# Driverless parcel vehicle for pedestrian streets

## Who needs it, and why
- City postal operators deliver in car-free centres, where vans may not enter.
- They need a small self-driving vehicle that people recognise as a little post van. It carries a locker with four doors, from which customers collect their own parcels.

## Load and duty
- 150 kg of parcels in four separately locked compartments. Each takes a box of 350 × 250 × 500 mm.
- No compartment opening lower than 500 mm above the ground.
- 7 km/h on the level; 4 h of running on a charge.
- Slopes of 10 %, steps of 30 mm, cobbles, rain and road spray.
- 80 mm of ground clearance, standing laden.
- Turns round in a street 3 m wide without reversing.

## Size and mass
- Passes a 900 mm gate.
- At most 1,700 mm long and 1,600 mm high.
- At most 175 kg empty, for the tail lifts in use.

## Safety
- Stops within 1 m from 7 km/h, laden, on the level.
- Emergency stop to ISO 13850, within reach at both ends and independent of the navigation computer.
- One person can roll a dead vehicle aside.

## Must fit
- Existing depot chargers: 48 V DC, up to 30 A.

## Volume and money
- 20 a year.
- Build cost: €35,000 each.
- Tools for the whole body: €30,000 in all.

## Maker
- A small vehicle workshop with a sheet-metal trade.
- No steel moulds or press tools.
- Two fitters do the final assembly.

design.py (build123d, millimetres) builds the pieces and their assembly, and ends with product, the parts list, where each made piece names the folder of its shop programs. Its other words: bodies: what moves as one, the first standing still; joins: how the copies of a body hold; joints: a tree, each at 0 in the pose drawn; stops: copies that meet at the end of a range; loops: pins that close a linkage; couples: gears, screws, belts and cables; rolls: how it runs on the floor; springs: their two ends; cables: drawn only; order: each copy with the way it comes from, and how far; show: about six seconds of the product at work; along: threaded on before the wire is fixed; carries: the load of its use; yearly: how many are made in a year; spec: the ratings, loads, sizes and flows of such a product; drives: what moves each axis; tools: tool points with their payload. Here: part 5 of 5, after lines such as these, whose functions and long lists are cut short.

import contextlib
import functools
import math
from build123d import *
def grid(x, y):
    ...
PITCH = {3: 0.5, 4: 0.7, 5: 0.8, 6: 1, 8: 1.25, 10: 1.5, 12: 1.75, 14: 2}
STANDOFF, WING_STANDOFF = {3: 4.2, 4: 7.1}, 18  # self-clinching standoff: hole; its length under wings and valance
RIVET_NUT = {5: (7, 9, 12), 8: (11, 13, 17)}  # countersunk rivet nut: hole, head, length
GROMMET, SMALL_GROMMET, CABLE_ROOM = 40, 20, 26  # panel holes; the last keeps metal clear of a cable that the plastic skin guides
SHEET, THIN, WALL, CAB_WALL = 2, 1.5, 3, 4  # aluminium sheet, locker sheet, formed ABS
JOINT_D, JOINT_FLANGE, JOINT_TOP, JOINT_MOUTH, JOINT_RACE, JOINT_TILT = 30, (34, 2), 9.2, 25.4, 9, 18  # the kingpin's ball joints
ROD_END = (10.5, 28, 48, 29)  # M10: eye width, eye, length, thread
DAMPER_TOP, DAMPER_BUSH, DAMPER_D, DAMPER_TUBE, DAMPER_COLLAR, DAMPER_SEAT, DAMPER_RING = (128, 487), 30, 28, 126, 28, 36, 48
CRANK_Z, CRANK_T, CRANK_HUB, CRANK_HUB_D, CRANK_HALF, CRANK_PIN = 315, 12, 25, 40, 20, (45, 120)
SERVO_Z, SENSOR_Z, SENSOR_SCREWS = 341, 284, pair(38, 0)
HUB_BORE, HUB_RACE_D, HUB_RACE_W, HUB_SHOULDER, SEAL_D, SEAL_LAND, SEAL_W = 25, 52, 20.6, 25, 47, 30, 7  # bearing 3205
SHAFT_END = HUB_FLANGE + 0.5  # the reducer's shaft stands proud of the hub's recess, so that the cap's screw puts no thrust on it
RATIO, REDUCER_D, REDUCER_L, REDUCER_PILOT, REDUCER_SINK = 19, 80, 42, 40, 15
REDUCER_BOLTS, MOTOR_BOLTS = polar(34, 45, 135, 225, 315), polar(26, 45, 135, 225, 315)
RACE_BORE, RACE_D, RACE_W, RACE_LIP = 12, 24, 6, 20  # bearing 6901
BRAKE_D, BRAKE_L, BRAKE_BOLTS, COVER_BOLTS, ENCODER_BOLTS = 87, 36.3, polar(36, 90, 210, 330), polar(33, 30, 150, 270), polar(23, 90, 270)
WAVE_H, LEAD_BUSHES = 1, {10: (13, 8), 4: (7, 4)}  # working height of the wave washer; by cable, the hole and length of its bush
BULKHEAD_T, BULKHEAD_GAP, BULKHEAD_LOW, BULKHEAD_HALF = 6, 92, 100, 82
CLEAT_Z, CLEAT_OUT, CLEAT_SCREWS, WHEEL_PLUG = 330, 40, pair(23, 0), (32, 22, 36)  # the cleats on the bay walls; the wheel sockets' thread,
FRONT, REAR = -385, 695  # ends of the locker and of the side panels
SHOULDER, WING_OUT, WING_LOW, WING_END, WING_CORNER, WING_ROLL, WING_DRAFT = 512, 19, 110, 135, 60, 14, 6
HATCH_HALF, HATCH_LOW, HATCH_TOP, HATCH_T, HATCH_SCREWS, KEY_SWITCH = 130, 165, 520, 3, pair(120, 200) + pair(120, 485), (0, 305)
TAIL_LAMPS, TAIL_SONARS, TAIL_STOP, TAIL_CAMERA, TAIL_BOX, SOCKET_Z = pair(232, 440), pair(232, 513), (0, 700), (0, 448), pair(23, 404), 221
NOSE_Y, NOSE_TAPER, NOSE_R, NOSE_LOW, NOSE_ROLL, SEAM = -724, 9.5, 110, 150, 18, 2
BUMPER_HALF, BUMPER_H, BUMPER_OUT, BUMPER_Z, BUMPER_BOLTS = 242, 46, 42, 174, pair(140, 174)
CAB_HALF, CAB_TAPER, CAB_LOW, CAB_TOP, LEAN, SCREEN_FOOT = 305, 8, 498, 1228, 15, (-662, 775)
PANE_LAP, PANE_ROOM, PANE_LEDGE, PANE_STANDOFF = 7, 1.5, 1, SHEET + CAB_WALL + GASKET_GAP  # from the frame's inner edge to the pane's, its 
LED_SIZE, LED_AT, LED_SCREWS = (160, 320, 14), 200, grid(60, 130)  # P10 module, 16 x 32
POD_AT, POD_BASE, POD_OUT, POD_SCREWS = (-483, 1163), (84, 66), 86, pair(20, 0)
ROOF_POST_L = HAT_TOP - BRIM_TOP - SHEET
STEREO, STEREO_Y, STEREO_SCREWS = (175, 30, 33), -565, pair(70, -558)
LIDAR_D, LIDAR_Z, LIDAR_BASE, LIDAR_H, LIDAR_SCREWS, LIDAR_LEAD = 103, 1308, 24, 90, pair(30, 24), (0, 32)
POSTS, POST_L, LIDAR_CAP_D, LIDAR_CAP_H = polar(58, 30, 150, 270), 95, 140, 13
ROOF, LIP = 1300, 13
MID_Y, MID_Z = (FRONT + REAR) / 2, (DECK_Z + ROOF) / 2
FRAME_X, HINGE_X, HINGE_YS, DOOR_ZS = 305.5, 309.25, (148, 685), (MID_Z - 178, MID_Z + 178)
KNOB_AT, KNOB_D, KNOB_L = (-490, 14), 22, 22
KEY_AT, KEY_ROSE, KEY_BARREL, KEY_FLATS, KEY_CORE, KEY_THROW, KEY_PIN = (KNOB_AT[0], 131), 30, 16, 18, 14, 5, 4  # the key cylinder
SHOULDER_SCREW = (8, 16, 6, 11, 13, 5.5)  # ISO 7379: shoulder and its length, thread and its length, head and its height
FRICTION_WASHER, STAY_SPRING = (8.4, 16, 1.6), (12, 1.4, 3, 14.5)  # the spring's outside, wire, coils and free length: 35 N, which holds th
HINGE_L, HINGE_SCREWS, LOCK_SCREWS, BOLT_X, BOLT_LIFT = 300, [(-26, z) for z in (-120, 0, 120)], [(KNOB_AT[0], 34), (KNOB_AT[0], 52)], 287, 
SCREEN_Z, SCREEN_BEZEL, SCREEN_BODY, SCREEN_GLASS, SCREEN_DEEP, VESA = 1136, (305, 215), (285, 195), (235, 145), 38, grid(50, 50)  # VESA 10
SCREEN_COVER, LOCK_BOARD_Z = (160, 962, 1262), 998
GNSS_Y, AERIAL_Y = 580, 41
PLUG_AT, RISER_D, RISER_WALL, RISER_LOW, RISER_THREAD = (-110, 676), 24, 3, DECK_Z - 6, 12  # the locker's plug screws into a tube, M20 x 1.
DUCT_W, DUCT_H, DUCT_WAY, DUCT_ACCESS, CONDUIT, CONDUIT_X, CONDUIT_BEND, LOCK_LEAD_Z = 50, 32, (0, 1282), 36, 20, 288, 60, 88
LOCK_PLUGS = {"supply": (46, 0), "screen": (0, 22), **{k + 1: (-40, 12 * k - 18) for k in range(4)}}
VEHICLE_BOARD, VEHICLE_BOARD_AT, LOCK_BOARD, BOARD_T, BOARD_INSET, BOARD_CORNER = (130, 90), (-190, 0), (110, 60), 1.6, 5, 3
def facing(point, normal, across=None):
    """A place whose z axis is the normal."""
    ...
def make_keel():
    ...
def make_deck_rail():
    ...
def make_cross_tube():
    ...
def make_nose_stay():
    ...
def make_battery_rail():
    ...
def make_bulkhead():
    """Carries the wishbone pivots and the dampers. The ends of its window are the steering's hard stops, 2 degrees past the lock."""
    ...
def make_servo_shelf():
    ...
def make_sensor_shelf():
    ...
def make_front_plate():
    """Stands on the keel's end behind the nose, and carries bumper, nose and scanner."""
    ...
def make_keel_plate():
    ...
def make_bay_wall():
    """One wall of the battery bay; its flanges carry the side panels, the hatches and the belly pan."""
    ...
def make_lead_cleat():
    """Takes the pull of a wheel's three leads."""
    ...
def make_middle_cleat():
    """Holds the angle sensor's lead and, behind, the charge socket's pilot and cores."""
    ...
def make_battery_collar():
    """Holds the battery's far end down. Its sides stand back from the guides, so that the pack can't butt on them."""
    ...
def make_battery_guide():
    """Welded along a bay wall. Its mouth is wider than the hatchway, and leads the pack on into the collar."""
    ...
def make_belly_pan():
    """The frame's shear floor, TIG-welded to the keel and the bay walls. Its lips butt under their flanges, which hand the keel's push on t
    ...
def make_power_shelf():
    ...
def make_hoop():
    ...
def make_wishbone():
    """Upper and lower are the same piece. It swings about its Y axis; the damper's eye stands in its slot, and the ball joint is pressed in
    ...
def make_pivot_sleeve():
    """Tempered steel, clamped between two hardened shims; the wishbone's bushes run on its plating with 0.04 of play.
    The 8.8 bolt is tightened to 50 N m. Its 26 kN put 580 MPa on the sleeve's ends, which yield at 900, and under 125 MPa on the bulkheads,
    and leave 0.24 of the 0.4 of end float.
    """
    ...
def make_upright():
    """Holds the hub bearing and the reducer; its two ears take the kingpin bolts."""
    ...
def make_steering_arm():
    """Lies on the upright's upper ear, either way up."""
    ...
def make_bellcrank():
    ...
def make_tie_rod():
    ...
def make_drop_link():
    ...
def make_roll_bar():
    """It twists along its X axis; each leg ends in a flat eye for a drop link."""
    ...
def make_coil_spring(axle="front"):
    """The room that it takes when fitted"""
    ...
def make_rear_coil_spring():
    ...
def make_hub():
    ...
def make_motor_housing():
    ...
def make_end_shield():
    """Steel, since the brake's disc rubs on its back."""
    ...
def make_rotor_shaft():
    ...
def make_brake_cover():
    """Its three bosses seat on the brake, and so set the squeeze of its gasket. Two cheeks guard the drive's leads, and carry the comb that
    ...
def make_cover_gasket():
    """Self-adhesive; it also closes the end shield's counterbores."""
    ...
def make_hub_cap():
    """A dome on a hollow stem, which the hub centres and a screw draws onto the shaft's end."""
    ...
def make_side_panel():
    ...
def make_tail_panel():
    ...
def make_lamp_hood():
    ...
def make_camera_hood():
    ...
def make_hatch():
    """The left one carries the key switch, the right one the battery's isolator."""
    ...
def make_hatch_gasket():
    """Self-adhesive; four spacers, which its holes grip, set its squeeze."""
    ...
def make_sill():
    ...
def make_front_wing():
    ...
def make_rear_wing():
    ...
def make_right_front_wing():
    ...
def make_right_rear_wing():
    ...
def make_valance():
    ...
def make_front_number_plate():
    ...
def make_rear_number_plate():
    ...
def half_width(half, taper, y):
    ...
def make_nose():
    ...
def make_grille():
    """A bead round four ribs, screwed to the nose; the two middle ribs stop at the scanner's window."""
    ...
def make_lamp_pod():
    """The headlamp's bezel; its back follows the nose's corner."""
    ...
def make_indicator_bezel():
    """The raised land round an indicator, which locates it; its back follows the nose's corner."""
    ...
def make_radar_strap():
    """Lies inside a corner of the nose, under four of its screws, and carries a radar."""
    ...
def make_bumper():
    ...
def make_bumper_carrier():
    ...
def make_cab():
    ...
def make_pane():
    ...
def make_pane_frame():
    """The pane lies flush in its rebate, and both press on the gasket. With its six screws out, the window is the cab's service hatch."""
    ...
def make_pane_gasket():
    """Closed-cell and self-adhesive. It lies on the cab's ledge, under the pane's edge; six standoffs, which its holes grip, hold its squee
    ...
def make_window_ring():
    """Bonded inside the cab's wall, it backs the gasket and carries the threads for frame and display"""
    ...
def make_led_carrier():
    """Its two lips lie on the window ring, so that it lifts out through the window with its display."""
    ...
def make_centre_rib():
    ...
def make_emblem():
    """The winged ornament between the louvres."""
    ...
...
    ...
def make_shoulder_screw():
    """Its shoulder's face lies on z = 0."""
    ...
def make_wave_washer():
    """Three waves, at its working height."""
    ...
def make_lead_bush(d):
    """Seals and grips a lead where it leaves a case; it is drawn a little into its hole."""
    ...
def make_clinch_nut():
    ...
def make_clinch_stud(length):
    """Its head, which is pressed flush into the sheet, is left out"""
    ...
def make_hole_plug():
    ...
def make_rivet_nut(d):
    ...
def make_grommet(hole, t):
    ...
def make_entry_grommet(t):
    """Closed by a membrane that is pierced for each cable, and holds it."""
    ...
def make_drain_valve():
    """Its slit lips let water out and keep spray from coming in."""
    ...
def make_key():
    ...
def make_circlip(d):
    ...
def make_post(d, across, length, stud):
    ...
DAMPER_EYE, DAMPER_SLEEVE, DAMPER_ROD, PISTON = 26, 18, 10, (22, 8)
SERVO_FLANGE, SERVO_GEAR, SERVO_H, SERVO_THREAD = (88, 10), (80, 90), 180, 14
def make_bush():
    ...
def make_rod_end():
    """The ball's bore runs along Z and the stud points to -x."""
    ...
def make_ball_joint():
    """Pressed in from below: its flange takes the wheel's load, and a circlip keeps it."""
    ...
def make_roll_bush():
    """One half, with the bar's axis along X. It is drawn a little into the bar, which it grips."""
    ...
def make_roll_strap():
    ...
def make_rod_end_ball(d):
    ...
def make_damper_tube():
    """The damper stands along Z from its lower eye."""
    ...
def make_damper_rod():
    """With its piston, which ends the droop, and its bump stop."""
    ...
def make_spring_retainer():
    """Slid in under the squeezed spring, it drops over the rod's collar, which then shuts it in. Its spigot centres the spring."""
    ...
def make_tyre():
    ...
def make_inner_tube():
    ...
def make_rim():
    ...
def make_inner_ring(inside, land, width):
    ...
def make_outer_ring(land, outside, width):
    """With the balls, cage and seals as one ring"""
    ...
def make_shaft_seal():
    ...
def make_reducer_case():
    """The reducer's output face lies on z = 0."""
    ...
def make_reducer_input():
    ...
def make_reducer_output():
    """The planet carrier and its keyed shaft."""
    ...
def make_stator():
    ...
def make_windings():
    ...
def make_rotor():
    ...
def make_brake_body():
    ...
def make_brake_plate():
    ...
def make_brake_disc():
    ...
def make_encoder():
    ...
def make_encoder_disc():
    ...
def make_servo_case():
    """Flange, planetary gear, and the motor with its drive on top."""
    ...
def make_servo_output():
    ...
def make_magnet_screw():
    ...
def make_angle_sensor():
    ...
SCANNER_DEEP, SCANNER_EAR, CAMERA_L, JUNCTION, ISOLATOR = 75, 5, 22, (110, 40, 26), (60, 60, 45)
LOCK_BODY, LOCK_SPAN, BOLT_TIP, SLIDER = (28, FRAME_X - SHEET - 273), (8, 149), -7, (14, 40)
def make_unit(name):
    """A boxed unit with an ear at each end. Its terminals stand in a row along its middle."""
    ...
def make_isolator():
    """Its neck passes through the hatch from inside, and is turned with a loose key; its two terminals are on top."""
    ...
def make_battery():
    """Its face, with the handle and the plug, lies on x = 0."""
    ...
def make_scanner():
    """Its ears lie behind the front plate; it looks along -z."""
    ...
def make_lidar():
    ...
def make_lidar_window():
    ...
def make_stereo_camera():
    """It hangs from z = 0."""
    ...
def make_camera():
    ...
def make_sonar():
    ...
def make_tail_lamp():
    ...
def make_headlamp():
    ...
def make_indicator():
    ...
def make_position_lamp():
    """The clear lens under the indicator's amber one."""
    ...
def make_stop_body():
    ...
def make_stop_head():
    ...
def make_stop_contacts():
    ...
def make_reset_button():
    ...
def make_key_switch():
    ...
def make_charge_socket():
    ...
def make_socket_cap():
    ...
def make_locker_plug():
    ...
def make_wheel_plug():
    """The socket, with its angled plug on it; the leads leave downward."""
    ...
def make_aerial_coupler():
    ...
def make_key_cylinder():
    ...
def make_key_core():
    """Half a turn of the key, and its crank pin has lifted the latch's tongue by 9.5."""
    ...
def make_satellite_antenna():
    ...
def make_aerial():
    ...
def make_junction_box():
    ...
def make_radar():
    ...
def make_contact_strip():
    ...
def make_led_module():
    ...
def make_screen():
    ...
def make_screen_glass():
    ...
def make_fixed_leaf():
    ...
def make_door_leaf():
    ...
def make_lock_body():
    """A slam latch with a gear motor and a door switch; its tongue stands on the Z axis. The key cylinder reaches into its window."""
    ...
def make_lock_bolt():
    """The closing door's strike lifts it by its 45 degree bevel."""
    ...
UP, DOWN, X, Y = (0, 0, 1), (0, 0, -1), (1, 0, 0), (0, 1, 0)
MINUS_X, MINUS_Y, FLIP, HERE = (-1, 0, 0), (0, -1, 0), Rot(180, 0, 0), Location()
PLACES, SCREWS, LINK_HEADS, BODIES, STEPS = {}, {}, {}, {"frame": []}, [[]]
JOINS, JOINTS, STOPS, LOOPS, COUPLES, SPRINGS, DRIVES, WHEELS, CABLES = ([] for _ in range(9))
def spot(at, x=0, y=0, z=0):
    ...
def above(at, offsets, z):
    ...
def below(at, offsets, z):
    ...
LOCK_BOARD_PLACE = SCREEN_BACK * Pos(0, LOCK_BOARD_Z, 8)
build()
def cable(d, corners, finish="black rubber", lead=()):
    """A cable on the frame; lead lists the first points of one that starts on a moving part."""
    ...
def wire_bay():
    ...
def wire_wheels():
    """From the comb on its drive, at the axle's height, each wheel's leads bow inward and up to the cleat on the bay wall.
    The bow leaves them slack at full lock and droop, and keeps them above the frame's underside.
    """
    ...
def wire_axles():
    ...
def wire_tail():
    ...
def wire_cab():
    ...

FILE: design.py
def wire_locker():
    def from_board(plug, x):
        u, v = LOCK_PLUGS[plug]
        return [spot(LOCK_BOARD_PLACE, u, v, BOARD_T), spot(LOCK_BOARD_PLACE, u, v, 20), spot(LOCK_BOARD_PLACE, -x, v, 20)]

    (x, y), foot, screen = PLUG_AT, RISER_LOW + RISER_THREAD, SCREEN_Z - SCREEN_BODY[1] / 2
    cable(5, from_board("supply", x + 35) + [(x + 3, y, LOCK_BOARD_Z), (x + 3, y, foot)])
    cable(5, [(x - 3, y, screen), (x - 3, y, foot)])
    u, v = LOCK_PLUGS["screen"]
    cable(4, [spot(LOCK_BOARD_PLACE, u, v, BOARD_T), spot(LOCK_BOARD_PLACE, u, v, 16), spot(LOCK_BOARD_PLACE, u, screen - LOCK_BOARD_Z, 16)])
    beside, over = SCREEN_BODY[0] / 2 + 8, SCREEN_Z + SCREEN_BODY[1] / 2 + 8
    for number, ((hinge, z), (du, dv)) in enumerate(zip(DOORS, grid(2.4, 2.4)), 1):
        high, drop = DUCT_WAY[1] - 1 + dv, COLUMNS[HINGE_YS.index(hinge)] + CONDUIT_Y + dv - 2.4
        run = from_board(number, beside - 40) + [(beside - du, y + dv, LOCK_BOARD_Z - du), (beside - du, y + dv, over - du), (-du, y + dv, over - du), (-du, y + dv, high), (-du, drop, high)]
        cable(4, run + [(CONDUIT_X, drop, high, CONDUIT_BEND), (CONDUIT_X, drop, z + LOCK_LEAD_Z), (CONDUIT_X, hinge + KNOB_AT[0] - LOCK_BODY[0] / 2, z + LOCK_LEAD_Z)])
    for x, y in ((3, GNSS_Y), (-3, AERIAL_Y)):
        cable(3, [(x, y, ROOF - 14), (x, y, DUCT_WAY[1] - 8), (x, FRONT + 4, DUCT_WAY[1] + 2)])


wire_bay()
wire_wheels()
wire_axles()
wire_tail()
wire_cab()
wire_locker()


def copies(name, piece):
    return [at * piece for at in PLACES[name]]


if __name__ == "__main__":
    assembly = Compound(children=[
        *copies("Keel", make_keel()),  # Keel
        *copies("Bay wall", make_bay_wall()),  # Bay wall
        *copies("Clinch nut", make_clinch_nut()),  # Clinch nut
        *copies("Battery rail", make_battery_rail()),  # Battery rail
        *copies("Battery guide", make_battery_guide()),  # Battery guide
        *copies("Battery collar", make_battery_collar()),  # Battery collar
        *copies("Power shelf", make_power_shelf()),  # Power shelf
        *copies("Board standoff", make_sleeve(3, STANDOFF[3], 8)),  # Board standoff
        *copies("Bulkhead", make_bulkhead()),  # Bulkhead
        *copies("Servo shelf", make_servo_shelf()),  # Servo shelf
        *copies("Sensor shelf", make_sensor_shelf()),  # Sensor shelf
        *copies("Deck rail", make_deck_rail()),  # Deck rail
        *copies("Cross tube", make_cross_tube()),  # Cross tube
        *copies("Nose stay", make_nose_stay()),  # Nose stay
        *copies("Front plate", make_front_plate()),  # Front plate
        *copies("Keel plate", make_keel_plate()),  # Keel plate
        *copies("Cab floor", make_cab_floor()),  # Cab floor
        *copies("Rivet nut M5", make_rivet_nut(5)),  # Rivet nut M5
        *copies("Rivet nut M8", make_rivet_nut(8)),  # Rivet nut M8
        *copies("Grommet", make_entry_grommet(SHEET)),  # Grommet
        *copies("Bulkhead grommet", make_entry_grommet(BULKHEAD_T)),  # Bulkhead grommet
        *copies("Drain valve", make_drain_valve()),  # Drain valve
        *copies("Wheel plug", make_wheel_plug()),  # Wheel plug
        *copies("Panel nut M32", make_thin_nut(32)),  # Panel nut M32
        *copies("Floor seal", make_floor_seal()),  # Floor seal
        *copies("Lead cleat", make_lead_cleat()),  # Lead cleat
        *copies("Middle cleat", make_middle_cleat()),  # Middle cleat
        *copies("Button screw M4x8", make_screw("ISO7380", 4, 8)),  # Button screw M4x8
        *copies("Bellcrank", make_bellcrank()),  # Bellcrank
        *copies("Servo case", make_servo_case()),  # Servo case
        *copies("Servo output", make_servo_output()),  # Servo output
        *copies("Cap screw M6x20", make_screw("ISO4762", 6, 20)),  # Cap screw M6x20
        *copies("Magnet screw", make_magnet_screw()),  # Magnet screw
        *copies("Angle sensor", make_angle_sensor()),  # Angle sensor
        *copies("Cap screw M4x8", make_screw("ISO4762", 4, 8)),  # Cap screw M4x8
        *copies("Wishbone", make_wishbone()),  # Wishbone
        *copies("Bush", make_bush()),  # Bush
        *copies("Pivot sleeve", make_pivot_sleeve()),  # Pivot sleeve
        *copies("Pivot shim", make_sleeve(*SHIMS["Pivot shim"])),  # Pivot shim
        *copies("Ball joint", make_ball_joint()),  # Ball joint
        *copies("Joint circlip", make_circlip(JOINT_D)),  # Joint circlip
        *copies("Ball joint ball", make_rod_end_ball(12)),  # Ball joint ball
        *copies("Pivot washer", make_sleeve(*PIVOT_WASHER)),  # Pivot washer
        *copies("Cap screw M10x130", make_screw("ISO4762", 10, 130)),  # Cap screw M10x130
        *copies("Lock nut M10", make_lock_nut(10)),  # Lock nut M10
        *copies("Upright", make_upright()),  # Upright
        *copies("Hub bearing outer", make_outer_ring(33, HUB_RACE_D, HUB_RACE_W)),  # Hub bearing outer
        *copies("Hub bearing inner", make_inner_ring(HUB_BORE, 33, HUB_RACE_W)),  # Hub bearing inner
        *copies("Shaft seal", make_shaft_seal()),  # Shaft seal
        *copies("Hub", make_hub()),  # Hub
        *copies("Circlip", make_circlip(HUB_BORE)),  # Circlip
        *copies("Reducer case", make_reducer_case()),  # Reducer case
        *copies("Reducer input", make_reducer_input()),  # Reducer input
        *copies("Reducer output", make_reducer_output()),  # Reducer output
        *copies("Cap screw M6x30", make_screw("ISO4762", 6, 30)),  # Cap screw M6x30
        *copies("Motor housing", make_motor_housing()),  # Motor housing
        *copies("Cap screw M5x16", make_screw("ISO4762", 5, 16)),  # Cap screw M5x16
        *copies("Stator", make_stator()),  # Stator
        *copies("Stator windings", make_windings()),  # Stator windings
        *copies("Motor lead bush", make_lead_bush(10)),  # Motor lead bush
        *copies("Wave washer", make_wave_washer()),  # Wave washer
        *copies("Rotor shaft", make_rotor_shaft()),  # Rotor shaft
        *copies("Rotor", make_rotor()),  # Rotor
        *copies("Motor bearing outer", make_outer_ring(15.8, RACE_D, RACE_W)),  # Motor bearing outer
        *copies("Motor bearing inner", make_inner_ring(RACE_BORE, 15.8, RACE_W)),  # Motor bearing inner
        *copies("Key", make_key()),  # Key
        *copies("End shield", make_end_shield()),  # End shield
        *copies("Cap screw M3x10", make_screw("ISO4762", 3, 10)),  # Cap screw M3x10
        *copies("Cover gasket", make_cover_gasket()),  # Cover gasket
        *copies("Brake body", make_brake_body()),  # Brake body
        *copies("Brake plate", make_brake_plate()),  # Brake plate
        *copies("Brake disc", make_brake_disc()),  # Brake disc
        *copies("Cap screw M4x45", make_screw("ISO4762", 4, 45)),  # Cap screw M4x45
        *copies("Encoder", make_encoder()),  # Encoder
        *copies("Encoder disc", make_encoder_disc()),  # Encoder disc
        *copies("Cap screw M3x8", make_screw("ISO4762", 3, 8)),  # Cap screw M3x8
        *copies("Brake cover", make_brake_cover()),  # Brake cover
        *copies("Lead bush", make_lead_bush(4)),  # Lead bush
        *copies("Button screw M4x20", make_screw("ISO7380", 4, 20)),  # Button screw M4x20
        *copies("Steering arm", make_steering_arm()),  # Steering arm
        *copies("Cap screw M8x20", make_screw("ISO4762", 8, 20)),  # Cap screw M8x20
        *copies("Ball spacer", make_cone(*CONES["Ball spacer"])),  # Ball spacer
        *copies("Cap screw M12x40", make_screw("ISO4762", 12, 40)),  # Cap screw M12x40
        *copies("Cap screw M12x45", make_screw("ISO4762", 12, 45)),  # Cap screw M12x45
        *copies("Damper tube", make_damper_tube()),  # Damper tube
        *copies("Damper rod", make_damper_rod()),  # Damper rod
        *copies("Damper sleeve", make_sleeve(10.1, DAMPER_SLEEVE, DAMPER_BUSH)),  # Damper sleeve
        *copies("Damper top sleeve", make_sleeve(12.1, DAMPER_SLEEVE, DAMPER_BUSH)),  # Damper top sleeve
        *copies("Coil spring", make_coil_spring()),  # Coil spring
        *copies("Rear coil spring", make_rear_coil_spring()),  # Rear coil spring
        *copies("Spring retainer", make_spring_retainer()),  # Spring retainer
        *copies("Damper spacer", make_sleeve(*SPACERS["Damper spacer"])),  # Damper spacer
        *copies("Damper shim", make_sleeve(*SHIMS["Damper shim"])),  # Damper shim
        *copies("Damper washer", make_sleeve(*DAMPER_WASHER)),  # Damper washer
        *copies("Cap screw M12x130", make_screw("ISO4762", 12, 130)),  # Cap screw M12x130
        *copies("Lock nut M12", make_lock_nut(12)),  # Lock nut M12
        *copies("Lock nut M8", make_lock_nut(8)),  # Lock nut M8
        *copies("Drop link", make_drop_link()),  # Drop link
        *copies("Link spacer", make_cone(*CONES["Link spacer"])),  # Link spacer
        *copies("Cap screw M10x90", make_screw("ISO4762", 10, 90)),  # Cap screw M10x90
        *copies("Cap screw M10x40", make_screw("ISO4762", 10, 40)),  # Cap screw M10x40
        *copies("Roll bar", make_roll_bar()),  # Roll bar
        *copies("Roll bar bush", make_roll_bush()),  # Roll bar bush
        *copies("Roll bar strap", make_roll_strap()),  # Roll bar strap
        *copies("Tie rod", make_tie_rod()),  # Tie rod
        *copies("Jam nut M10", make_thin_nut(10)),  # Jam nut M10
        *copies("Tie rod end", make_rod_end()),  # Tie rod end
        *copies("Tie rod ball", make_rod_end_ball(10)),  # Tie rod ball
        *copies("Tie rod spacer", make_cone(*CONES["Tie rod spacer"])),  # Tie rod spacer
        *copies("Cap screw M10x45", make_screw("ISO4762", 10, 45)),  # Cap screw M10x45
        *copies("Cap screw M10x55", make_screw("ISO4762", 10, 55)),  # Cap screw M10x55
        *copies("Motor drive", make_unit("Motor drive")),  # Motor drive
        *copies("Fuse holder", make_unit("Fuse holder")),  # Fuse holder
        *copies("Contactor", make_unit("Contactor")),  # Contactor
        *copies("Power distributor", make_unit("Power distributor")),  # Power distributor
        *copies("Converter 24 V", make_unit("Converter 24 V")),  # Converter 24 V
        *copies("Converter 12 V", make_unit("Converter 12 V")),  # Converter 12 V
        *copies("Fuse block", make_unit("Fuse block")),  # Fuse block
        *copies("Brake module", make_unit("Brake module")),  # Brake module
        *copies("Standby battery", make_unit("Standby battery")),  # Standby battery
        *copies("Vehicle board", make_vehicle_board()),  # Vehicle board
        *copies("Button screw M3x6", make_screw("ISO7380", 3, 6)),  # Button screw M3x6
        *copies("Belly pan", make_belly_pan()),  # Belly pan
        *copies("Battery", make_battery()),  # Battery
        *copies("Cap screw M4x10", make_screw("ISO4762", 4, 10)),  # Cap screw M4x10
        *copies("Tail panel", make_tail_panel()),  # Tail panel
        *copies("Standoff", make_sleeve(4, STANDOFF[4], WING_STANDOFF)),  # Standoff
        *copies("Stop button body", make_stop_body()),  # Stop button body
        *copies("Stop button head", make_stop_head()),  # Stop button head
        *copies("Panel nut M22", make_thin_nut(22)),  # Panel nut M22
        *copies("Stop contacts", make_stop_contacts()),  # Stop contacts
        *copies("Camera", make_camera()),  # Camera
        *copies("Tail lamp", make_tail_lamp()),  # Tail lamp
        *copies("Sonar", make_sonar()),  # Sonar
        *copies("Lamp hood", make_lamp_hood()),  # Lamp hood
        *copies("Camera hood", make_camera_hood()),  # Camera hood
        *copies("Panel nut M16", make_thin_nut(16)),  # Panel nut M16
        *copies("Junction box", make_junction_box()),  # Junction box
        *copies("Side panel", make_side_panel()),  # Side panel
        *copies("Button screw M5x12", make_screw("ISO7380", 5, 12)),  # Button screw M5x12
        *copies("Front wing", make_front_wing()),  # Front wing
        *copies("Rear wing", make_rear_wing()),  # Rear wing
        *copies("Button screw M4x10", make_screw("ISO7380", 4, 10)),  # Button screw M4x10
        *copies("Hatch", make_hatch()),  # Hatch
        *copies("Hatch gasket", make_hatch_gasket()),  # Hatch gasket
        *copies("Hatch spacer", make_sleeve(*SPACERS["Hatch spacer"])),  # Hatch spacer
        *copies("Key switch", make_key_switch()),  # Key switch
        *copies("Button screw M4x12", make_screw("ISO7380", 4, 12)),  # Button screw M4x12
        *copies("Sill", make_sill()),  # Sill
        *copies("Right front wing", make_right_front_wing()),  # Right front wing
        *copies("Right rear wing", make_right_rear_wing()),  # Right rear wing
        *copies("Isolator", make_isolator()),  # Isolator
        *copies("Valance spacer", make_valance_spacer()),  # Valance spacer
        *copies("Valance", make_valance()),  # Valance
        *copies("Charge socket", make_charge_socket()),  # Charge socket
        *copies("Socket cap", make_socket_cap()),  # Socket cap
        *copies("Panel nut M50", make_thin_nut(50)),  # Panel nut M50
        *copies("Rear number plate", make_rear_number_plate()),  # Rear number plate
        *copies("Valance washer", make_sleeve(6.4, 12, 1.6)),  # Valance washer
        *copies("Button screw M6x30", make_screw("ISO7380", 6, 30)),  # Button screw M6x30
        *copies("Hoop", make_hoop()),  # Hoop
        *copies("Hoop spacer", make_sleeve(*SPACERS["Hoop spacer"])),  # Hoop spacer
        *copies("Hoop washer", make_sleeve(8.4, 24, 2)),  # Hoop washer
        *copies("Button screw M8x50", make_screw("ISO7380", 8, 50)),  # Button screw M8x50
        *copies("Cab panel", make_cab_panel()),  # Cab panel
        *copies("Computer", make_unit("Computer")),  # Computer
        *copies("Router", make_unit("Router")),  # Router
        *copies("Ethernet switch", make_unit("Ethernet switch")),  # Ethernet switch
        *copies("Lamp module", make_unit("Lamp module")),  # Lamp module
        *copies("Speaker", make_unit("Speaker")),  # Speaker
        *copies("Safety controller", make_unit("Safety controller")),  # Safety controller
        *copies("Display driver", make_unit("Display driver")),  # Display driver
        *copies("Scanner", make_scanner()),  # Scanner
        *copies("Cab", make_cab()),  # Cab
        *copies("Pane frame", make_pane_frame()),  # Pane frame
        *copies("Pane", make_pane()),  # Pane
        *copies("Display carrier", make_led_carrier()),  # Display carrier
        *copies("Display module", make_led_module()),  # Display module
        *copies("Display screw", make_screw("ISO7380", 4, 8)),  # Display screw
        *copies("Window ring", make_window_ring()),  # Window ring
        *copies("Pane standoff", make_sleeve(4, STANDOFF[4], PANE_STANDOFF)),  # Pane standoff
        *copies("Pane gasket", make_pane_gasket()),  # Pane gasket
        *copies("Centre rib", make_centre_rib()),  # Centre rib
        *copies("Emblem", make_emblem()),  # Emblem
        *copies("Louvre A", make_louvre(1)),  # Louvre A
        *copies("Louvre B", make_louvre(2)),  # Louvre B
        *copies("Louvre C", make_louvre(3)),  # Louvre C
        *copies("Louvre D", make_louvre(4)),  # Louvre D
        *copies("Mock handle", make_mock_handle()),  # Mock handle
        *copies("Reset button", make_reset_button()),  # Reset button
        *copies("Camera pod", make_camera_pod()),  # Camera pod
        *copies("Tapping screw 4.2x16", make_screw("TAPPING", 4.2, 16)),  # Tapping screw 4.2x16
        *copies("Pod camera", make_camera()),  # Pod camera
        *copies("Nose", make_nose()),  # Nose
        *copies("Grille", make_grille()),  # Grille
        *copies("Button screw M3x16", make_screw("ISO7380", 3, 16)),  # Button screw M3x16
        *copies("Lock nut M3", make_lock_nut(3)),  # Lock nut M3
        *copies("Indicator bezel", make_indicator_bezel()),  # Indicator bezel
        *copies("Front number plate", make_front_number_plate()),  # Front number plate
        *copies("Lamp pod", make_lamp_pod()),  # Lamp pod
        *copies("Headlamp", make_headlamp()),  # Headlamp
        *copies("Indicator", make_indicator()),  # Indicator
        *copies("Position lamp", make_position_lamp()),  # Position lamp
        *copies("Radar strap", make_radar_strap()),  # Radar strap
        *copies("Tapping screw 4.8x13", make_screw("TAPPING", 4.8, 13)),  # Tapping screw 4.8x13
        *copies("Radar", make_radar()),  # Radar
        *copies("Button screw M5x10", make_screw("ISO7380", 5, 10)),  # Button screw M5x10
        *copies("Bumper carrier", make_bumper_carrier()),  # Bumper carrier
        *copies("Contact strip", make_contact_strip()),  # Contact strip
        *copies("Bumper", make_bumper()),  # Bumper
        *copies("Cap screw M6x16", make_screw("ISO4762", 6, 16)),  # Cap screw M6x16
        *copies("Brim", make_brim()),  # Brim
        *copies("Stereo camera", make_stereo_camera()),  # Stereo camera
        *copies("Hat bracket", make_hat_bracket()),  # Hat bracket
        *copies("Roof post", make_post(5, 10, ROOF_POST_L, 10)),  # Roof post
        *copies("Hat", make_hat()),  # Hat
        *copies("Pedestal", make_pedestal()),  # Pedestal
        *copies("Insert", make_sleeve(4, 5, 6, -6)),  # Insert
        *copies("Lidar base", make_lidar()),  # Lidar base
        *copies("Lidar window", make_lidar_window()),  # Lidar window
        *copies("Post", make_post(4, 7, POST_L, 6)),  # Post
        *copies("Lidar cap", make_lidar_cap()),  # Lidar cap
        *copies("Locker shell", make_locker_shell()),  # Locker shell
        *copies("Divider", make_divider()),  # Divider
        *copies("Locker shelf", make_locker_shelf()),  # Locker shelf
        *copies("Rear shelf", make_rear_shelf()),  # Rear shelf
        *copies("Roof duct", make_roof_duct()),  # Roof duct
        *copies("Latch conduit", make_latch_conduit()),  # Latch conduit
        *copies("Riser", make_riser()),  # Riser
        *copies("Door frame", make_door_frame()),  # Door frame
        *copies("Locker front", make_locker_front()),  # Locker front
        *copies("Locker back", make_locker_back()),  # Locker back
        *copies("Stay lug", make_stay_lug()),  # Stay lug
        *copies("Thin grommet", make_grommet(SMALL_GROMMET, THIN)),  # Thin grommet
        *copies("Aerial coupler", make_aerial_coupler()),  # Aerial coupler
        *copies("Cab seal", make_cab_seal()),  # Cab seal
        *copies("Hole plug", make_hole_plug()),  # Hole plug
        *copies("Satellite antenna", make_satellite_antenna()),  # Satellite antenna
        *copies("Aerial", make_aerial()),  # Aerial
        *copies("Locker plug", make_locker_plug()),  # Locker plug
        *copies("Stop guard", make_stop_guard()),  # Stop guard
        *copies("Screen gasket", make_screen_gasket()),  # Screen gasket
        *copies("Screen", make_screen()),  # Screen
        *copies("Screen glass", make_screen_glass()),  # Screen glass

        *copies("Screen cover", make_screen_cover()),  # Screen cover
        *copies("Lock board", make_lock_board()),  # Lock board
        *copies("Lock body", make_lock_body()),  # Lock body
        *copies("Lock bolt", make_lock_bolt()),  # Lock bolt
        *copies("Washer", make_sleeve(8.4, 16, 1.6)),  # Washer
        *copies("Button screw M8x20", make_screw("ISO7380", 8, 20)),  # Button screw M8x20
        *copies("Hinge frame leaf", make_fixed_leaf()),  # Hinge frame leaf
        *copies("Hinge door leaf", make_door_leaf()),  # Hinge door leaf
        *copies("Button screw M4x6", make_screw("ISO7380", 4, 6)),  # Button screw M4x6
        *copies("Door", make_door()),  # Door
        *copies("Clinch stud M4x6", make_clinch_stud(6)),  # Clinch stud M4x6
        *copies("Clinch stud M4x8", make_clinch_stud(8)),  # Clinch stud M4x8
        *copies("Jam nut M4", make_thin_nut(4)),  # Jam nut M4
        *copies("Door stiffener", make_door_stiffener()),  # Door stiffener
        *copies("Door seal", make_door_seal()),  # Door seal
        *copies("Strike", make_strike()),  # Strike
        *copies("Knob", make_knob()),  # Knob
        *copies("Key cylinder", make_key_cylinder()),  # Key cylinder
        *copies("Key core", make_key_core()),  # Key core
        *copies("Stay washer", make_sleeve(5.3, 10, 1)),  # Stay washer
        *copies("Door stay", make_door_stay()),  # Door stay
        *copies("Lock nut M5", make_lock_nut(5)),  # Lock nut M5
        *copies("Friction washer", make_sleeve(*FRICTION_WASHER)),  # Friction washer
        *copies("Stay spring", make_stay_spring()),  # Stay spring
        *copies("Stay pin", make_shoulder_screw()),  # Stay pin
        *copies("Tyre", make_tyre()),  # Tyre
        *copies("Inner tube", make_inner_tube()),  # Inner tube
        *copies("Rim", make_rim()),  # Rim
        *copies("Wheel washer", make_sleeve(10.5, 20, 2)),  # Wheel washer
        *copies("Wheel bolt M10x16", make_screw("ISO4017", 10, 16)),  # Wheel bolt M10x16
        *copies("Hub cap", make_hub_cap()),  # Hub cap
        *copies("Cap screw M5x20", make_screw("ISO4762", 5, 20)),  # Cap screw M5x20
    ])


# ---------------------------------------------------------------- product
YELLOW, BLUE, GREY, BLACK = "#f0b429 paint", "#24385e paint", "#434b55 paint", "#1d1f22 paint"
TUBES, BENT, PLATES, BILLET = "aluminium 6061-T6", "aluminium 6061-T4", "aluminium 5052-H32", "aluminium 7075-T6"
MADE = [(TUBES, BLACK, ["Keel", "Deck rail", "Cross tube", "Nose stay", "Battery rail"]), (BENT, BLACK, ["Hoop"]), (BENT, YELLOW, ["Latch conduit"]), (TUBES, YELLOW, ["Riser"]), (TUBES, GREY, ["Sill"]),
        (PLATES, BLACK, ["Bulkhead", "Servo shelf", "Sensor shelf", "Front plate", "Keel plate", "Bay wall", "Battery collar", "Battery guide", "Power shelf", "Cab floor", "Belly pan", "Display carrier", "Window ring"]),
        (PLATES, GREY, ["Side panel", "Tail panel", "Hatch", "Pane frame"]), (PLATES, BLUE, ["Brim", "Hat", "Hat bracket"]),
        (PLATES, YELLOW, ["Locker shell", "Locker front", "Locker back", "Divider", "Locker shelf", "Rear shelf", "Roof duct", "Door frame", "Stay lug", "Door", "Door stiffener", "Stop guard"]),
        (PLATES, "white paint", ["Front number plate", "Rear number plate"]), (PLATES, "aluminium", ["Cab panel", "Screen cover", "Bumper carrier"]),
        (BILLET, "aluminium", ["Wishbone", "Upright", "Bellcrank"]), (TUBES, "aluminium", ["Motor housing", "Tie rod", "Drop link", "Knob"]),
        ("alloy steel 42CrMo4", "zinc steel", ["Hub"]), ("spring steel", BLACK, ["Roll bar"]), ("steel C45", "blackened steel", ["Rotor shaft"]), ("steel C45", "zinc steel", ["End shield"]),
        ("structural steel S355", "zinc steel", ["Steering arm"]), ("alloy steel 42CrMo4", "nickel", ["Pivot sleeve"]),
        ("stainless steel 304", "stainless steel", ["Strike", "Door stay", "Stay spring"]), ("spring steel", "red paint", ["Coil spring", "Rear coil spring"]),
        ("ABS", BLUE, ["Nose", "Front wing", "Right front wing", "Rear wing", "Right rear wing", "Valance"]), ("ABS", GREY, ["Cab"]), ("PC", "clear", ["Pane"]),
        ("PA12", BLUE, ["Grille", "Lamp pod", "Indicator bezel", "Pedestal"]), ("PA12", GREY, ["Centre rib", "Emblem", "Louvre A", "Louvre B", "Louvre C", "Louvre D", "Mock handle"]),
        ("PA12", "#26282b plastic", ["Camera pod", "Hub cap", "Brake cover", "Radar strap", "Lead cleat", "Middle cleat", "Lamp hood", "Camera hood"]), ("PA12", "white plastic", ["Lidar cap"]),
        ("foam", "#26282b rubber", ["Bumper", "Hatch gasket", "Cover gasket", "Screen gasket", "Pane gasket"]), ("FR4", "green", ["Vehicle board", "Lock board"])]


def tapped(d, places, depth, pitch=None):
    return [{"male": False, "d": d, "pitch": pitch or PITCH[d], "from": spot(at), "to": spot(at, z=-depth)} for at in places]


def threaded(d, start, end, pitch=None):
    return [{"male": True, "d": d, "pitch": pitch or PITCH[d], "from": list(start), "to": list(end)}]


def shank(d, length):
    return threaded(d, (0, 0, 0), (0, 0, -length), 1.5)


def bought(name, material, finish, grams, threads=None, **more):
    return {"bought": name, "material": material, "finish": finish, "grams": grams, **({"threads": threads} if threads else {}), **more}


ROD_END_UNIT, BALL_JOINT = "lined steel rod end, stud M10, ball bored 10, 14 kN", "sealed press-in ball joint 30, flanged, ball bored 12, tilt 18 degrees, 40 kN radial, 12 kN axial"
MOTOR = "frameless torque motor 85 x 13, bore 51, 48 V, 1.4 N m, Hall sensors"
REDUCER = "two-stage planetary reducer, 80 frame, 19:1, 110 N m, keyed shaft 16"
BRAKE = "spring-applied brake set to 2.5 N m, 24 V 20 W, bore 11, 87 x 36.3, with release screws, tapped for an encoder"
SERVO = "servo actuator 48 V 200 W with drive and 100:1 planetary gearbox, 54 N m, safe torque off, IP67"
DAMPER, WHEEL = "hydraulic damper, 200 between eyes, stroke 45, 3 N s/mm, eyes 10 and 12, with bump stop", "wheel 4.00-8: tyre 400 x 100 with inner tube on a two-part rim, 230 kg"
HUB_BEARING, ENCODER = "double-row angular-contact ball bearing 3205-2RS, 25 x 52 x 20.6", "incremental kit encoder 5 V, 1024 lines, bore 8"
STOP, LIDAR_UNIT = "emergency stop button 22 mm, 40 mm head, twist release", "3D lidar, 16 channels, 12 V 8 W"
SCREEN, SOCKET = "touch screen terminal 11 inch with its own computer, Ethernet and CAN, 12 V 10 W, IP65", "touch-safe charge socket 48 V 30 A with cap and a pilot contact that the plug opens, IP67"
HINGE, LOCK_UNIT = "stainless continuous hinge 300 long", "motor-driven slam latch 12 V 6 W, 40 N, stroke 10, sprung shut, with door switch and release by key"
KEY_UNIT, INDICATOR_UNIT = "cam lock cylinder M22, 18 across flats, keyed alike, with crank pin", "LED indicator and position lamp with locating spigot, 12 V 3 W, IP67"
BOUGHT = {
    **{name: {"bought": f"{standard} {'' if standard == 'TAPPING' else 'M'}{d}x{length}", "finish": "stainless steel" if standard in ("ISO7380", "TAPPING") else "zinc steel"} for name, (standard, d, length) in SCREWS.items()},
    **{f"Lock nut M{d}": {"bought": f"ISO10511 M{d}"} for d in LOCK_NUTS},
    **{f"Jam nut M{d}": {"bought": f"ISO4035 M{d}"} for d in (4, 10)},
    **{f"Panel nut M{d}": bought(f"thin panel nut M{d}x1.5", "brass", "nickel", grams, tapped(d, [FLIP], JAM_NUTS[d][1], 1.5)) for d, grams in ((16, 18), (22, 8), (32, 18), (50, 36))},
    **{f"Rivet nut M{d}": bought(f"blind rivet nut M{d}, countersunk head", "stainless steel", "stainless steel", grams, tapped(d, [HERE], RIVET_NUT[d][2])) for d, grams in ((5, 2), (8, 6))},
    **{name: bought(f"spacer sleeve {inside} x {outside} x {length:g}", "steel", "zinc steel", round(length * (outside ** 2 - inside ** 2) * 0.0062, 1)) for name, (inside, outside, length) in SPACERS.items()},
    **{name: bought(f"hardened shim washer {inside} x {outside} x {length}", "stainless steel 420", "stainless steel", round(length * (outside ** 2 - inside ** 2) * 0.0062, 1)) for name, (inside, outside, length) in SHIMS.items()},
    **{f"Clinch stud M4x{length}": {"bought": f"STUD M4x{length}", "finish": YELLOW} for length in (6, 8)},
    **{name: bought(f"hardened conical spacer for a rod end, bore {inside}, {length} long", "steel", "zinc steel", round(length * (foot * top - inside ** 2) * 0.0065, 1)) for name, (inside, foot, top, length) in CONES.items()},
    **{name: bought(f"rubber cable bush for a lead of {d}, hole {LEAD_BUSHES[d][0]}", "rubber", "black rubber", grams) for name, d, grams in (("Motor lead bush", 10, 1.1), ("Lead bush", 4, 0.3))},
    **{name: bought(f"rubber {kind} for a {hole} mm hole, {t} mm panel", "rubber", "black rubber", grams)
       for name, kind, hole, t, grams in (("Grommet", "membrane grommet", GROMMET, SHEET, 8), ("Bulkhead grommet", "membrane grommet", GROMMET, BULKHEAD_T, 10), ("Thin grommet", "grommet", SMALL_GROMMET, THIN, 2))},
    "Clinch nut": {"bought": "CLINCH M4"}, "Standoff": {"bought": "STANDOFF M4x18"}, "Board standoff": {"bought": "STANDOFF M3x8"}, "Insert": {"bought": "INSERT M4x6"}, "Washer": {"bought": "ISO7089 M8"},
    "Pane standoff": {"bought": "STANDOFF M4x8"}, "Display screw": {"bought": "ISO7380 M4x8", "finish": "blackened steel"}, "Pivot washer": {"bought": "ISO7089 M10"},
    "Wheel washer": {"bought": "ISO7089 M10"}, "Stay washer": {"bought": "NYLON M5"}, "Valance washer": {"bought": "ISO7089 M6", "finish": "stainless steel"},
    "Damper washer": {"bought": "ISO7089 M12"}, "Friction washer": {"bought": "NYLON M8"}, "Hoop washer": bought("wide washer 8.4 x 24 x 2, ISO 7093", "stainless steel", "stainless steel", 6),
    "Valance spacer": bought("shouldered spacer 6.4 x 14 x 16, spigot 8.6", "stainless steel", "stainless steel", 16),
    "Stay pin": bought("shoulder screw 8 x 16, M6, ISO 7379, 12.9", "alloy steel", "blackened steel", 14, threaded(6, (0, 0, 0), (0, 0, -SHOULDER_SCREW[3]))),
    "Door seal": bought("self-adhesive hollow sealing profile of soft EPDM foam 12 x 11, 0.03 N/mm when squeezed by a third, cut to length and joined", "foam", "#26282b rubber", 30),
    "Cab seal": bought("self-adhesive sealing strip of soft foam 10 x 3, cut to length", "foam", "#26282b rubber", 10),
    "Floor seal": bought("push-on edge seal of EPDM foam for 2 mm sheet, cut to length", "foam", "#26282b rubber", 20),
    "Drain valve": bought("push-in rubber duckbill drain for a 12 mm hole, 2 mm panel", "rubber", "black rubber", 1),
    "Hole plug": bought("blind rubber grommet for a 36 mm hole, 1.5 mm panel", "rubber", "black rubber", 6),
    "Roll bar bush": bought("half of an anti-roll bar bush, bore 14", "rubber", "black rubber", 8), "Roll bar strap": bought("strap for an anti-roll bar bush, holes 50 apart", "steel", "zinc steel", 68),
    "Wave washer": bought("wave spring washer for bearing 6901, 23.6 x 20 x 0.3, 30 N", "spring steel", "bright steel", 0.3, flexible=True),
    "Post": bought("hexagon standoff M4 x 95, male and female", "stainless steel", "stainless steel", 31, threaded(4, (0, 0, 0), (0, 0, -6)) + tapped(4, [Pos(0, 0, POST_L)], 12)),
    "Roof post": bought("hexagon standoff M5 x 66, male and female", "stainless steel", "stainless steel", 42, threaded(5, (0, 0, 0), (0, 0, -10)) + tapped(5, [Pos(0, 0, ROOF_POST_L)], 15)),
    "Key": bought("parallel key DIN6885 A 4 x 4 x 10, steel C45", "steel C45", "bright steel", 1.2),
    "Circlip": bought("shaft circlip DIN 471 25 x 1.2, groove 23.9 x 1.3", "spring steel", "blackened steel", 1.8, flexible=True),
    "Joint circlip": bought("shaft circlip DIN 471 30 x 1.5, groove 28.6 x 1.6", "spring steel", "blackened steel", 3.2, flexible=True),
    "Bush": bought("flanged plain bush 14 x 16 x 12, flange 22, plastic", "filled pa6 with solid lubricant", "dark grey plastic", 1.1),
    "Shaft seal": bought("rotary shaft seal 30 x 47 x 7, type AS, nbr", "rubber", "black rubber", 16),
    "Tie rod end": bought(ROD_END_UNIT, "zinc steel", "zinc steel", 37, threaded(10, (-ROD_END[2], 0, 0), (ROD_END[3] - ROD_END[2], 0, 0))), "Tie rod ball": bought(ROD_END_UNIT, "bearing steel", "chrome", 17),
    "Ball joint": bought(BALL_JOINT, "alloy steel", "zinc steel", 42), "Ball joint ball": bought(BALL_JOINT, "bearing steel", "chrome", 26),
    "Hub bearing outer": bought(HUB_BEARING, "bearing steel", "steel", 125), "Hub bearing inner": bought(HUB_BEARING, "bearing steel", "steel", 55),
    "Motor bearing outer": {"bought": "BEARING 6901"}, "Motor bearing inner": {"bought": "BEARING 6901"},
    "Reducer case": bought(REDUCER, "steel and aluminium", "blackened steel", 820, tapped(6, above(HERE, REDUCER_BOLTS, 0), 15) + tapped(5, below(HERE, MOTOR_BOLTS, -REDUCER_L), 11)),
    "Reducer input": bought(REDUCER, "steel", "steel", 40), "Reducer output": bought(REDUCER, "steel", "steel", 220, tapped(5, [Pos(0, 0, SHAFT_END)], 16)),
    "Stator": bought(MOTOR, "laminated silicon steel", "steel", 164), "Stator windings": bought(MOTOR, "copper, potted", "copper", 172), "Rotor": bought(MOTOR, "steel ring with neodymium magnets", "nickel", 120),
    "Brake body": bought(BRAKE, "mild steel S235", "zinc steel", 613, tapped(4, above(HERE, COVER_BOLTS, BRAKE_L), 10) + tapped(3, above(HERE, ENCODER_BOLTS, BRAKE_L), 8)),
    "Brake plate": bought(BRAKE, "mild steel S235", "steel", 207), "Brake disc": bought(BRAKE, "steel hub, aluminium disc with linings", "black", 80),
    "Encoder": bought(ENCODER, "polycarbonate", "black plastic", 12), "Encoder disc": bought(ENCODER, "aluminium", "aluminium", 3),
    "Damper tube": bought(DAMPER, "aluminium", "black paint", 190), "Damper rod": bought(DAMPER, "steel", "chrome", 140), "Damper sleeve": bought(DAMPER, "steel", "steel", 41),
    "Damper top sleeve": bought(DAMPER, "steel", "steel", 33),
    "Spring retainer": bought("slotted spring retainer 54 for a 10 mm rod, with spigot 38 and recess 28 x 3", "aluminium", "aluminium", 35),
    "Tyre": bought(WHEEL, "rubber", "black rubber", 1700), "Inner tube": bought(WHEEL, "butyl rubber", "black rubber", 330), "Rim": bought(WHEEL, "aluminium", BLACK, 620),
    "Servo case": bought(SERVO, "steel and aluminium", "black paint", 2700), "Servo output": bought(SERVO, "steel", "steel", 450, tapped(6, below(HERE, [(0, 0)], CRANK_Z + CRANK_T - CRANK_HUB + 1 - SERVO_Z), SERVO_THREAD)),
    "Magnet screw": bought("flanged magnet carrier screw M6 for an angle sensor", "stainless steel", "stainless steel", 24, threaded(6, (0, 0, 0), (0, 0, -12))),
    "Angle sensor": bought("contactless absolute angle sensor 24 V, two channels, CANopen Safety, IP67", "pbt", "black plastic", 70),
    "Battery": bought("lithium battery pack 48 V 40 Ah, 100 A, with protection board and thermistors", "aluminium case", "#30343a paint", 15500),
    **{name: bought(rating, material, finish, grams) for name, rating, material, finish, grams in (
        ("Motor drive", "two-channel servo drive 48 V, 2 x 30 A peak, logic 24 V, with safe torque off and safe speed on CANopen Safety", "aluminium", "aluminium", 450),
        ("Fuse holder", "fuse holder with 80 A fuse, 58 V", "pa6", "black plastic", 60), ("Contactor", "contactor 48 V 100 A with precharge and mirror contact, coil 24 V", "pa6", "black plastic", 300),
        ("Power distributor", "fused distribution block 48 V 100 A: live, switched and minus bus, six studs each", "pa6", "grey plastic", 200), ("Converter 24 V", "DC converter 48 V to 24 V 240 W", "aluminium", "aluminium", 320),
        ("Converter 12 V", "DC converter 48 V to 12 V 180 W", "aluminium", "aluminium", 320), ("Computer", "fanless navigation computer 24 V 60 W with inertial sensor", "aluminium", "black paint", 1700),
        ("Router", "cellular router and satellite receiver 12 V 6 W", "aluminium", "grey paint", 260), ("Ethernet switch", "Ethernet switch, 8 ports, 12 V, with power for the sensors", "aluminium", "grey paint", 240),
        ("Lamp module", "CAN lamp and sound module 12 V 10 A", "pa6", "black plastic", 180), ("Speaker", "speaker 8 ohm 10 W, IP65", "ABS", "black plastic", 150),
        ("Fuse block", "blade fuse block with three buses, 8 ways, 32 V 30 A", "pa6", "black plastic", 110), ("Standby battery", "standby battery pack 24 V 2 Ah with charger, protection board and thermistor", "ABS", "grey plastic", 400),
        ("Brake module", "safe brake module 24 V, four outputs of 1 A, two enables", "pa6", "grey plastic", 100),
        ("Safety controller", "two-channel safety controller 24 V 3 W, 20 inputs, 12 outputs, CANopen Safety", "pa6", "#e8c020 plastic", 200), ("Display driver", "LED matrix driver with Ethernet, 12 V in, 5 V 8 A out", "aluminium", "grey paint", 190),
        ("Scanner", "2D safety laser scanner 24 V 5 W with two safety outputs and eight switched field sets, IP65", "polycarbonate", "#101114 plastic", 620), ("Radar", "radar distance sensor 24 V 2 W, field 130 x 90 degrees, with two safety outputs", "pbt", "black plastic", 40),
        ("Contact strip", "safety contact strip 24 V, 464 long", "rubber", "black rubber", 40), ("Headlamp", "LED headlamp 60 mm, 12 V 6 W", "polycarbonate", "#e8ecef plastic", 70),
        ("Indicator", INDICATOR_UNIT, "polycarbonate", "#f08a24 plastic", 28), ("Position lamp", INDICATOR_UNIT, "polycarbonate", "#e8ecef plastic", 6),
        ("Aerial coupler", "twin coaxial coupler moulded into a rubber grommet, with its plugs", "rubber", "black rubber", 12), ("Stop contacts", "sealed clip-on contact block, 2 NC, 24 V 6 A, IP67", "pa6", "grey plastic", 28))},
    "Isolator": bought("two-pole battery isolator switch 60 V 100 A, with a removable key", "pa6", "black plastic", 180, threaded(22, (0, 0, 0), (0, 0, HATCH_T + 6), 1.5)),
    "Stop button body": bought(STOP, "pa6", "black plastic", 14, shank(22, 30)), "Stop button head": bought(STOP, "pa6", "red plastic", 14),
    "Pod camera": bought("flush camera with plain barrel, 12 V 2 W, IP67", "aluminium", "#101114 plastic", 35),
    "Camera": bought("panel camera 12 V 2 W, IP67", "aluminium", "#101114 plastic", 35, shank(22, CAMERA_L)), "Sonar": bought("ultrasonic sensor 12 V", "pbt", "#202226 plastic", 12, shank(16, 20)),
    "Tail lamp": bought("LED tail lamp 12 V 2 W, red", "polycarbonate", "#d8261c plastic", 20, shank(22, 18)), "Reset button": bought("momentary push button 16 mm, 2 NO, 24 V, IP67", "stainless steel", "stainless steel", 18, shank(16, 26)),
    "Key switch": bought("key switch 22 mm, off, run and push, 24 V 6 A", "zinc", "#2a2d31 paint", 60, shank(22, 40)),
    "Locker plug": bought("panel connector M20, 8 poles, 12 V 5 A and Ethernet, IP67, with its plug", "pa6", "black plastic", 25, shank(20, RISER_THREAD)),
    "Wheel plug": bought("keyed hybrid panel connector M32, 3 poles 30 A and 14 signal poles, IP67, with its angled plug and glands", "pa6", "black plastic", 90, shank(*WHEEL_PLUG[:2])),
    "Key cylinder": bought(KEY_UNIT, "zinc", "chrome", 32, shank(22, KEY_BARREL)), "Key core": bought(KEY_UNIT, "brass", "chrome", 28),
    "Charge socket": bought(SOCKET, "pa6", "#d9d4cc plastic", 130, shank(50, 50)), "Socket cap": bought(SOCKET, "pa6", "#8c1f28 plastic", 10),
    "Satellite antenna": bought("satellite antenna 150 mm, 5 V", "ASA", "white plastic", 350, shank(16, 14)), "Aerial": bought("cellular dome aerial 80 mm", "ASA", "black plastic", 180, shank(16, 14)),
    "Junction box": bought("CAN junction box for lamps and two ultrasonic sensors, with two safety outputs, 10 ports, 12 V, IP67", "pa6", "black plastic", 150, tapped(4, below(HERE, [(x, 0) for x, _ in TAIL_BOX], 0), 8)),
    "Lidar base": bought(LIDAR_UNIT, "aluminium", "aluminium", 400, tapped(5, below(HERE, LIDAR_SCREWS, 0), 10)), "Lidar window": bought(LIDAR_UNIT, "polycarbonate", "#15171a plastic", 450),
    "Stereo camera": bought("stereo camera 5 V 2 W, 120 base", "aluminium", "#15171a paint", 170, tapped(3, [Pos(x, y - STEREO_Y, 0) for x, y in STEREO_SCREWS], 6)),
    "Display module": bought("outdoor LED matrix module 160 x 320, 5 V 15 W, IP65", "polycarbonate", "#8fd0b8 plastic", 380, tapped(3, below(HERE, LED_SCREWS, 0), 6)),
    "Screen": bought(SCREEN, "aluminium", "#1b1d24 paint", 1300, tapped(4, below(HERE, VESA, -SCREEN_DEEP), 9)), "Screen glass": bought(SCREEN, "glass", "#27345a plastic", 130),
    "Hinge frame leaf": bought(HINGE, "stainless steel", "stainless steel", 150), "Hinge door leaf": bought(HINGE, "stainless steel", "stainless steel", 95),
    "Lock body": bought(LOCK_UNIT, "steel", "zinc steel", 150, tapped(4, [facing((FRAME_X - SHEET - BOLT_X, 0, z), X) for _, z in LOCK_SCREWS], 8)), "Lock bolt": bought(LOCK_UNIT, "steel", "steel", 20),
}

product = {
    "name": "Postal delivery droid",
    "yearly": 20,
    "pieces": {**{name: {"folder": name.lower().replace(" ", "_"), "material": material, "finish": finish} for material, finish, names in MADE for name in names}, **BOUGHT},
    "bodies": BODIES, "joins": JOINS, "joints": JOINTS, "stops": STOPS, "loops": LOOPS, "couples": COUPLES, "springs": SPRINGS, "drives": DRIVES,
    "rolls": {"along": [0, -1, 0], "wheels": WHEELS},
    "tools": [{"on": "Locker shell-1", "at": [0, MID_Y, MID_Z], "payload_kg": 150}],
    "carries": [{"on": ["Locker shell-1"], "newtons": 900}, {"on": ["Locker shelf-1"], "newtons": 300}, {"on": ["Rear shelf-1"], "newtons": 300}],
    # Rails: 48 V, 80 A from the battery through the fuse and the isolator in the right hatch to the distributor, on single cores of 16 mm2.
    #   Live bus: charge socket (single cores of 6 mm2, fuse 40 A) and the two converters (2 x 1 mm2, 7.5 A).
    #   Switched bus, behind the contactor: two motor drives (60 A peak each; single cores of 16 mm2, 60 A) and two steering servos (12 A peak; 2 x 2.5 mm2, 15 A).
    #   Each converter feeds one bus of the fuse block on 2 x 2.5 mm2. The ways from there are 2 x 0.75 mm2, the lamp module's 2 x 1 mm2:
    #   24 V, 10 A: computer (fuse 5 A) and the standby battery (7.5 A). That feeds the third bus through the isolator's second pole:
    #   vehicle board with the drives' logic (2 A), safety controller with scanner and radars (2 A), brake module (5 A).
    #   12 V, 15 A: lamp module (10 A), the tail's junction box (2 A), locker (2 A).
    # Each wheel has a plug in the bay wall. Its motor (10 mm: 3 x 2.5 mm2 for 10 A, 30 A peak, and Hall sensors) and its encoder (4 mm) go to a channel
    #   of the axle's motor drive, its brake (4 mm, 24 V 0.83 A) to the brake module.
    # The vehicle board has a plug with CAN and both enables for each drive and servo, and gives 24 V to the drives' logic and the angle sensors.
    # Stop circuit: only the safety controller can close the contactor, whose mirror contact it watches, free the torque (two enables) or lift the brakes
    #   (two more). It reads the key and the charge socket's pilot through the vehicle board, and speed, direction and steering angle on CANopen Safety.
    #   Emergency stop: either button or the bumper strip, each on two channels, drops all three at any position of the key, until the reset button
    #   is pressed. No computer takes part; computer and radio stay on. The brakes stop 300 kg from 7 km/h in 0.8 m.
    #   Protective stop: the scanner ahead, the radars over the wheel tracks and the inside of a turn, the sonars in reverse. Only those that look the way
    #   it moves count. The drives stop it at 2 m/s2, or the brakes drop; the contactor stays shut, so it may steer or back away, and it goes on by itself
    #   2 s after the field is clear. The scanner's field is switched with speed and steering, from 0.3 m at 1 km/h to 1.5 m at 7.
    #   Watched speeds: 7 km/h from a radius of 4 m, 3 at full lock, 1 in reverse.
    #   Charging: the plug, or a broken wire, opens the pilot loop; contactor and torque then stay off, and the brakes on.
    #   Key at push: contactor and torque stay off. The brakes lift only while the reset button is held and the wheels turn at under 3 km/h; after a stop
    #   it must be pressed anew. On 8 % they stop it in 0.25 m. Some 90 N roll the laden droid, and the standby battery lasts 25 minutes.
    # Lamp module: headlamps, indicators, speaker, and supply for router, switch and display driver, which gives the displays 5 V and their data.
    # Junction box: tail lamps, sonars. Computer: cameras, stereo camera; through the Ethernet switch, lidar, scanner, router, display driver and screen.
    # Router: both antennas, through the coupler under the hat. Lock board: four latches, and the screen's supply; the screen commands it on a CAN line of their own.
    # But for the single cores, a cable holds all the cores that go its way, and the small plugs are left out
    "cables": CABLES,
    "order": STEPS[0],
    "show": [{"move": {"roll": 700}, "seconds": 1.5},
             {"move": {"front steering": 25, "rear steering": -25}, "seconds": 0.8},
             {"move": {"front steering": 0, "rear steering": 0, "front left suspension": 10}, "seconds": 0.8},
             {"move": {"roll": 1100, "front left suspension": 0}, "seconds": 1},
             {"move": {"lock 3": BOLT_LIFT, "lock 2": BOLT_LIFT}, "light": True, "seconds": 0.5},
             {"move": {"door 3": 90, "door 2": 80}, "seconds": 1.4}],
    "spec": {"size": [2 * (half_width(CAB_HALF, CAB_TAPER, POD_AT[0]) + POD_OUT + 8), REAR + WING_OUT + 13 - NOSE_Y + BUMPER_OUT, LIDAR_Z + POST_L + LIDAR_CAP_H],
             "grams": 150000,
             "volts": 48, "run_hours": 4},
}
